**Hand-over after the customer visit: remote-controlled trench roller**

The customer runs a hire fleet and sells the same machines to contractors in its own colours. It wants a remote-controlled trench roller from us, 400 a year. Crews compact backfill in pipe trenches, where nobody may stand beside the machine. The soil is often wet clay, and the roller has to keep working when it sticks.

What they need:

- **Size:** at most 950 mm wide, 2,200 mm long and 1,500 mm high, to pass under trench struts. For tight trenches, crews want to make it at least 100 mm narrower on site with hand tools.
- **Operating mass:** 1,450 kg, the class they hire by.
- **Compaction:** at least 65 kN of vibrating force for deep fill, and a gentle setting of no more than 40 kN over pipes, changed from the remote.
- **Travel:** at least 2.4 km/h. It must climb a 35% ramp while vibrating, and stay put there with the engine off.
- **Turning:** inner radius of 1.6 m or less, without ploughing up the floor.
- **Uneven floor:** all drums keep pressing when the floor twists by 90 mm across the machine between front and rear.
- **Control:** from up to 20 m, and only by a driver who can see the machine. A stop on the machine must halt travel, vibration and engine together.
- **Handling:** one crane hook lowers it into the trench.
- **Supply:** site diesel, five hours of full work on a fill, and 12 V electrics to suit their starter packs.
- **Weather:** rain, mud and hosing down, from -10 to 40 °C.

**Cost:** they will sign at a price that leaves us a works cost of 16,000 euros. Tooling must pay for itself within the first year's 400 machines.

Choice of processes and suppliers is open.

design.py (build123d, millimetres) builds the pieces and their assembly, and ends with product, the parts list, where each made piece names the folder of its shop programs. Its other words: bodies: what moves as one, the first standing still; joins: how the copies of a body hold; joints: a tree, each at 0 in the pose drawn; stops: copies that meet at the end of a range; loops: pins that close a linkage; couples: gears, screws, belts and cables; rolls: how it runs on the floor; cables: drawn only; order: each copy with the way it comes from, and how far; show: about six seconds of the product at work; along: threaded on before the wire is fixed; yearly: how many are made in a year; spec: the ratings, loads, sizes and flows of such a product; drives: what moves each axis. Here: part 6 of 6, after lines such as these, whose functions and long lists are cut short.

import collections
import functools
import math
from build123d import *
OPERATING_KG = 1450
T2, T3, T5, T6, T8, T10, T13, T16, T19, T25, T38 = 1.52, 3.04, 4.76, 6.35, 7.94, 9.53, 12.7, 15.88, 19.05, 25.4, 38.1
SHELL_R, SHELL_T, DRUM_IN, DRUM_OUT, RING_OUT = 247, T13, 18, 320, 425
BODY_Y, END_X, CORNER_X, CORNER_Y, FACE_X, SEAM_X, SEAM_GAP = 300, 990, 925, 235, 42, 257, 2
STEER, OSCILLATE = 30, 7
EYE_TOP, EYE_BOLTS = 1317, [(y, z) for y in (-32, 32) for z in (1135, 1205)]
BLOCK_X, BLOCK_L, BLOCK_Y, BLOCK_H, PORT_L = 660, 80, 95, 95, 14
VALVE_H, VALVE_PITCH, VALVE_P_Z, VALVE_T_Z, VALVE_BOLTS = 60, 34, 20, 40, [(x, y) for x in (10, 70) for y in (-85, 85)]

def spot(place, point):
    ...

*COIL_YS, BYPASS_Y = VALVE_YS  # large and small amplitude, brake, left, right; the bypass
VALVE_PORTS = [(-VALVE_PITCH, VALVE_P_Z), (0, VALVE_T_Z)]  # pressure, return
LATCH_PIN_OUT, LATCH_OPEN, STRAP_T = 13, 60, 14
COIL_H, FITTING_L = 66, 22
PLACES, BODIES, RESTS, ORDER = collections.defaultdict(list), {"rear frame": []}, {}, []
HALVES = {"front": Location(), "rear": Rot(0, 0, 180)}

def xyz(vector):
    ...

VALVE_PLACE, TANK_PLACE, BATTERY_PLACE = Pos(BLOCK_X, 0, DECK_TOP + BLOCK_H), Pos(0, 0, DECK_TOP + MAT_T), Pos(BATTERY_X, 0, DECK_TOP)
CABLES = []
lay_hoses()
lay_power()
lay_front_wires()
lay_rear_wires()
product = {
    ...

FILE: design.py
    # Rails. 12 V: the 74 Ah battery and the 40 A alternator, negative earth. The isolator, with the 250 A main fuse, lies 120 mm from the plus post.
    # From it a 35 mm2 cable feeds the starter (1.4 kW); from the starter's stud 10 mm2 feed the splice box, whose relays switch the starter's
    # solenoid (40 A) and the glow plugs (30 A), each behind a 50 A fuse.
    # A 20 A fuse, the stop button and the key switch, in series, feed the controller, so the stop button drops every coil:
    # the pump centres, the brakes close and the fuel is shut off. 3.3 V, 0.1 A: the controller's regulator, for its processor.
    # Every coil returns to earth, and is fed by a high-side switch through a resettable fuse of its own; the processor reads back those that
    # move the machine, and a master switch cuts them all.
    # First socket, by the harness and the splice box: stop and speed solenoids (2 A each), the travel pump's two coils (1.5 A), lift pump (1.5 A),
    # starter and glow relays, oil pressure, coolant temperature and the front receiver.
    # Second socket, by the junction box: supply and earth, the five valve coils (1.5 A each; two amplitudes, brakes, left, right), the cooler fan's relay,
    # oil temperature, fuel sender, display, cable socket and the rear receiver. The tilt sensor is on the board.
    "cables": CABLES,
    # Frames, drums and oil tank are painted between welding and fitting; bearing cups go into their seats apart from their cones;
    # the stud plates are bonded into the hoods first, and the gas springs are clipped on last
    "order": ORDER,
    "show": [
        {"move": {"roll": 500, "front exciter": 1440, "rear exciter": 1440, "crankshaft": 1440}, "seconds": 1.5, "steady": True},
        {"move": {"steering": STEER, "oscillation": 0, "front exciter": 2160, "rear exciter": 2160, "crankshaft": 2160}, "seconds": 0.9},
        {"move": {"steering": -STEER, "oscillation": 0, "front exciter": 3240, "rear exciter": 3240, "crankshaft": 3240}, "seconds": 1.4},
        {"move": {"steering": 0, "oscillation": 0, "front transfer weight": -180, "rear transfer weight": -180, "crankshaft": 3960}, "seconds": 0.8},
        {"move": {"roll": 0, "front exciter": 1800, "rear exciter": 1800, "crankshaft": 5400}, "seconds": 1.5, "steady": True},
        {"move": {f"{half} {side} latch": LATCH_OPEN for half in HALVES for side in ("left", "right")}, "seconds": 0.3},
        {"move": {"front hood": 60, "rear hood": 60}, "seconds": 1},
    ],
    "spec": {"size": [2 * END_X, 2 * RING_OUT, EYE_TOP], "grams": OPERATING_KG * 1000, "volts": 12,
             "loads": [{"on": "Lifting eye-1", "newtons": round(OPERATING_KG * 9.81), "way": [0, 0, 1], "at": [T16 / 2 - FACE_X, 0, EYE_TOP - 22]}],
             "flows": [{"of": "hydraulic oil", "bar": 220, "bore": 6, "in": xyz(spot(HALVES["rear"] * VALVE_PLACE, (2 - FITTING_L, *VALVE_PORTS[0]))),
                        "out": xyz(spot(HALVES["rear"] * VALVE_PLACE, (BLOCK_L / 2, BYPASS_Y - 10, VALVE_P_Z)))}]},
}
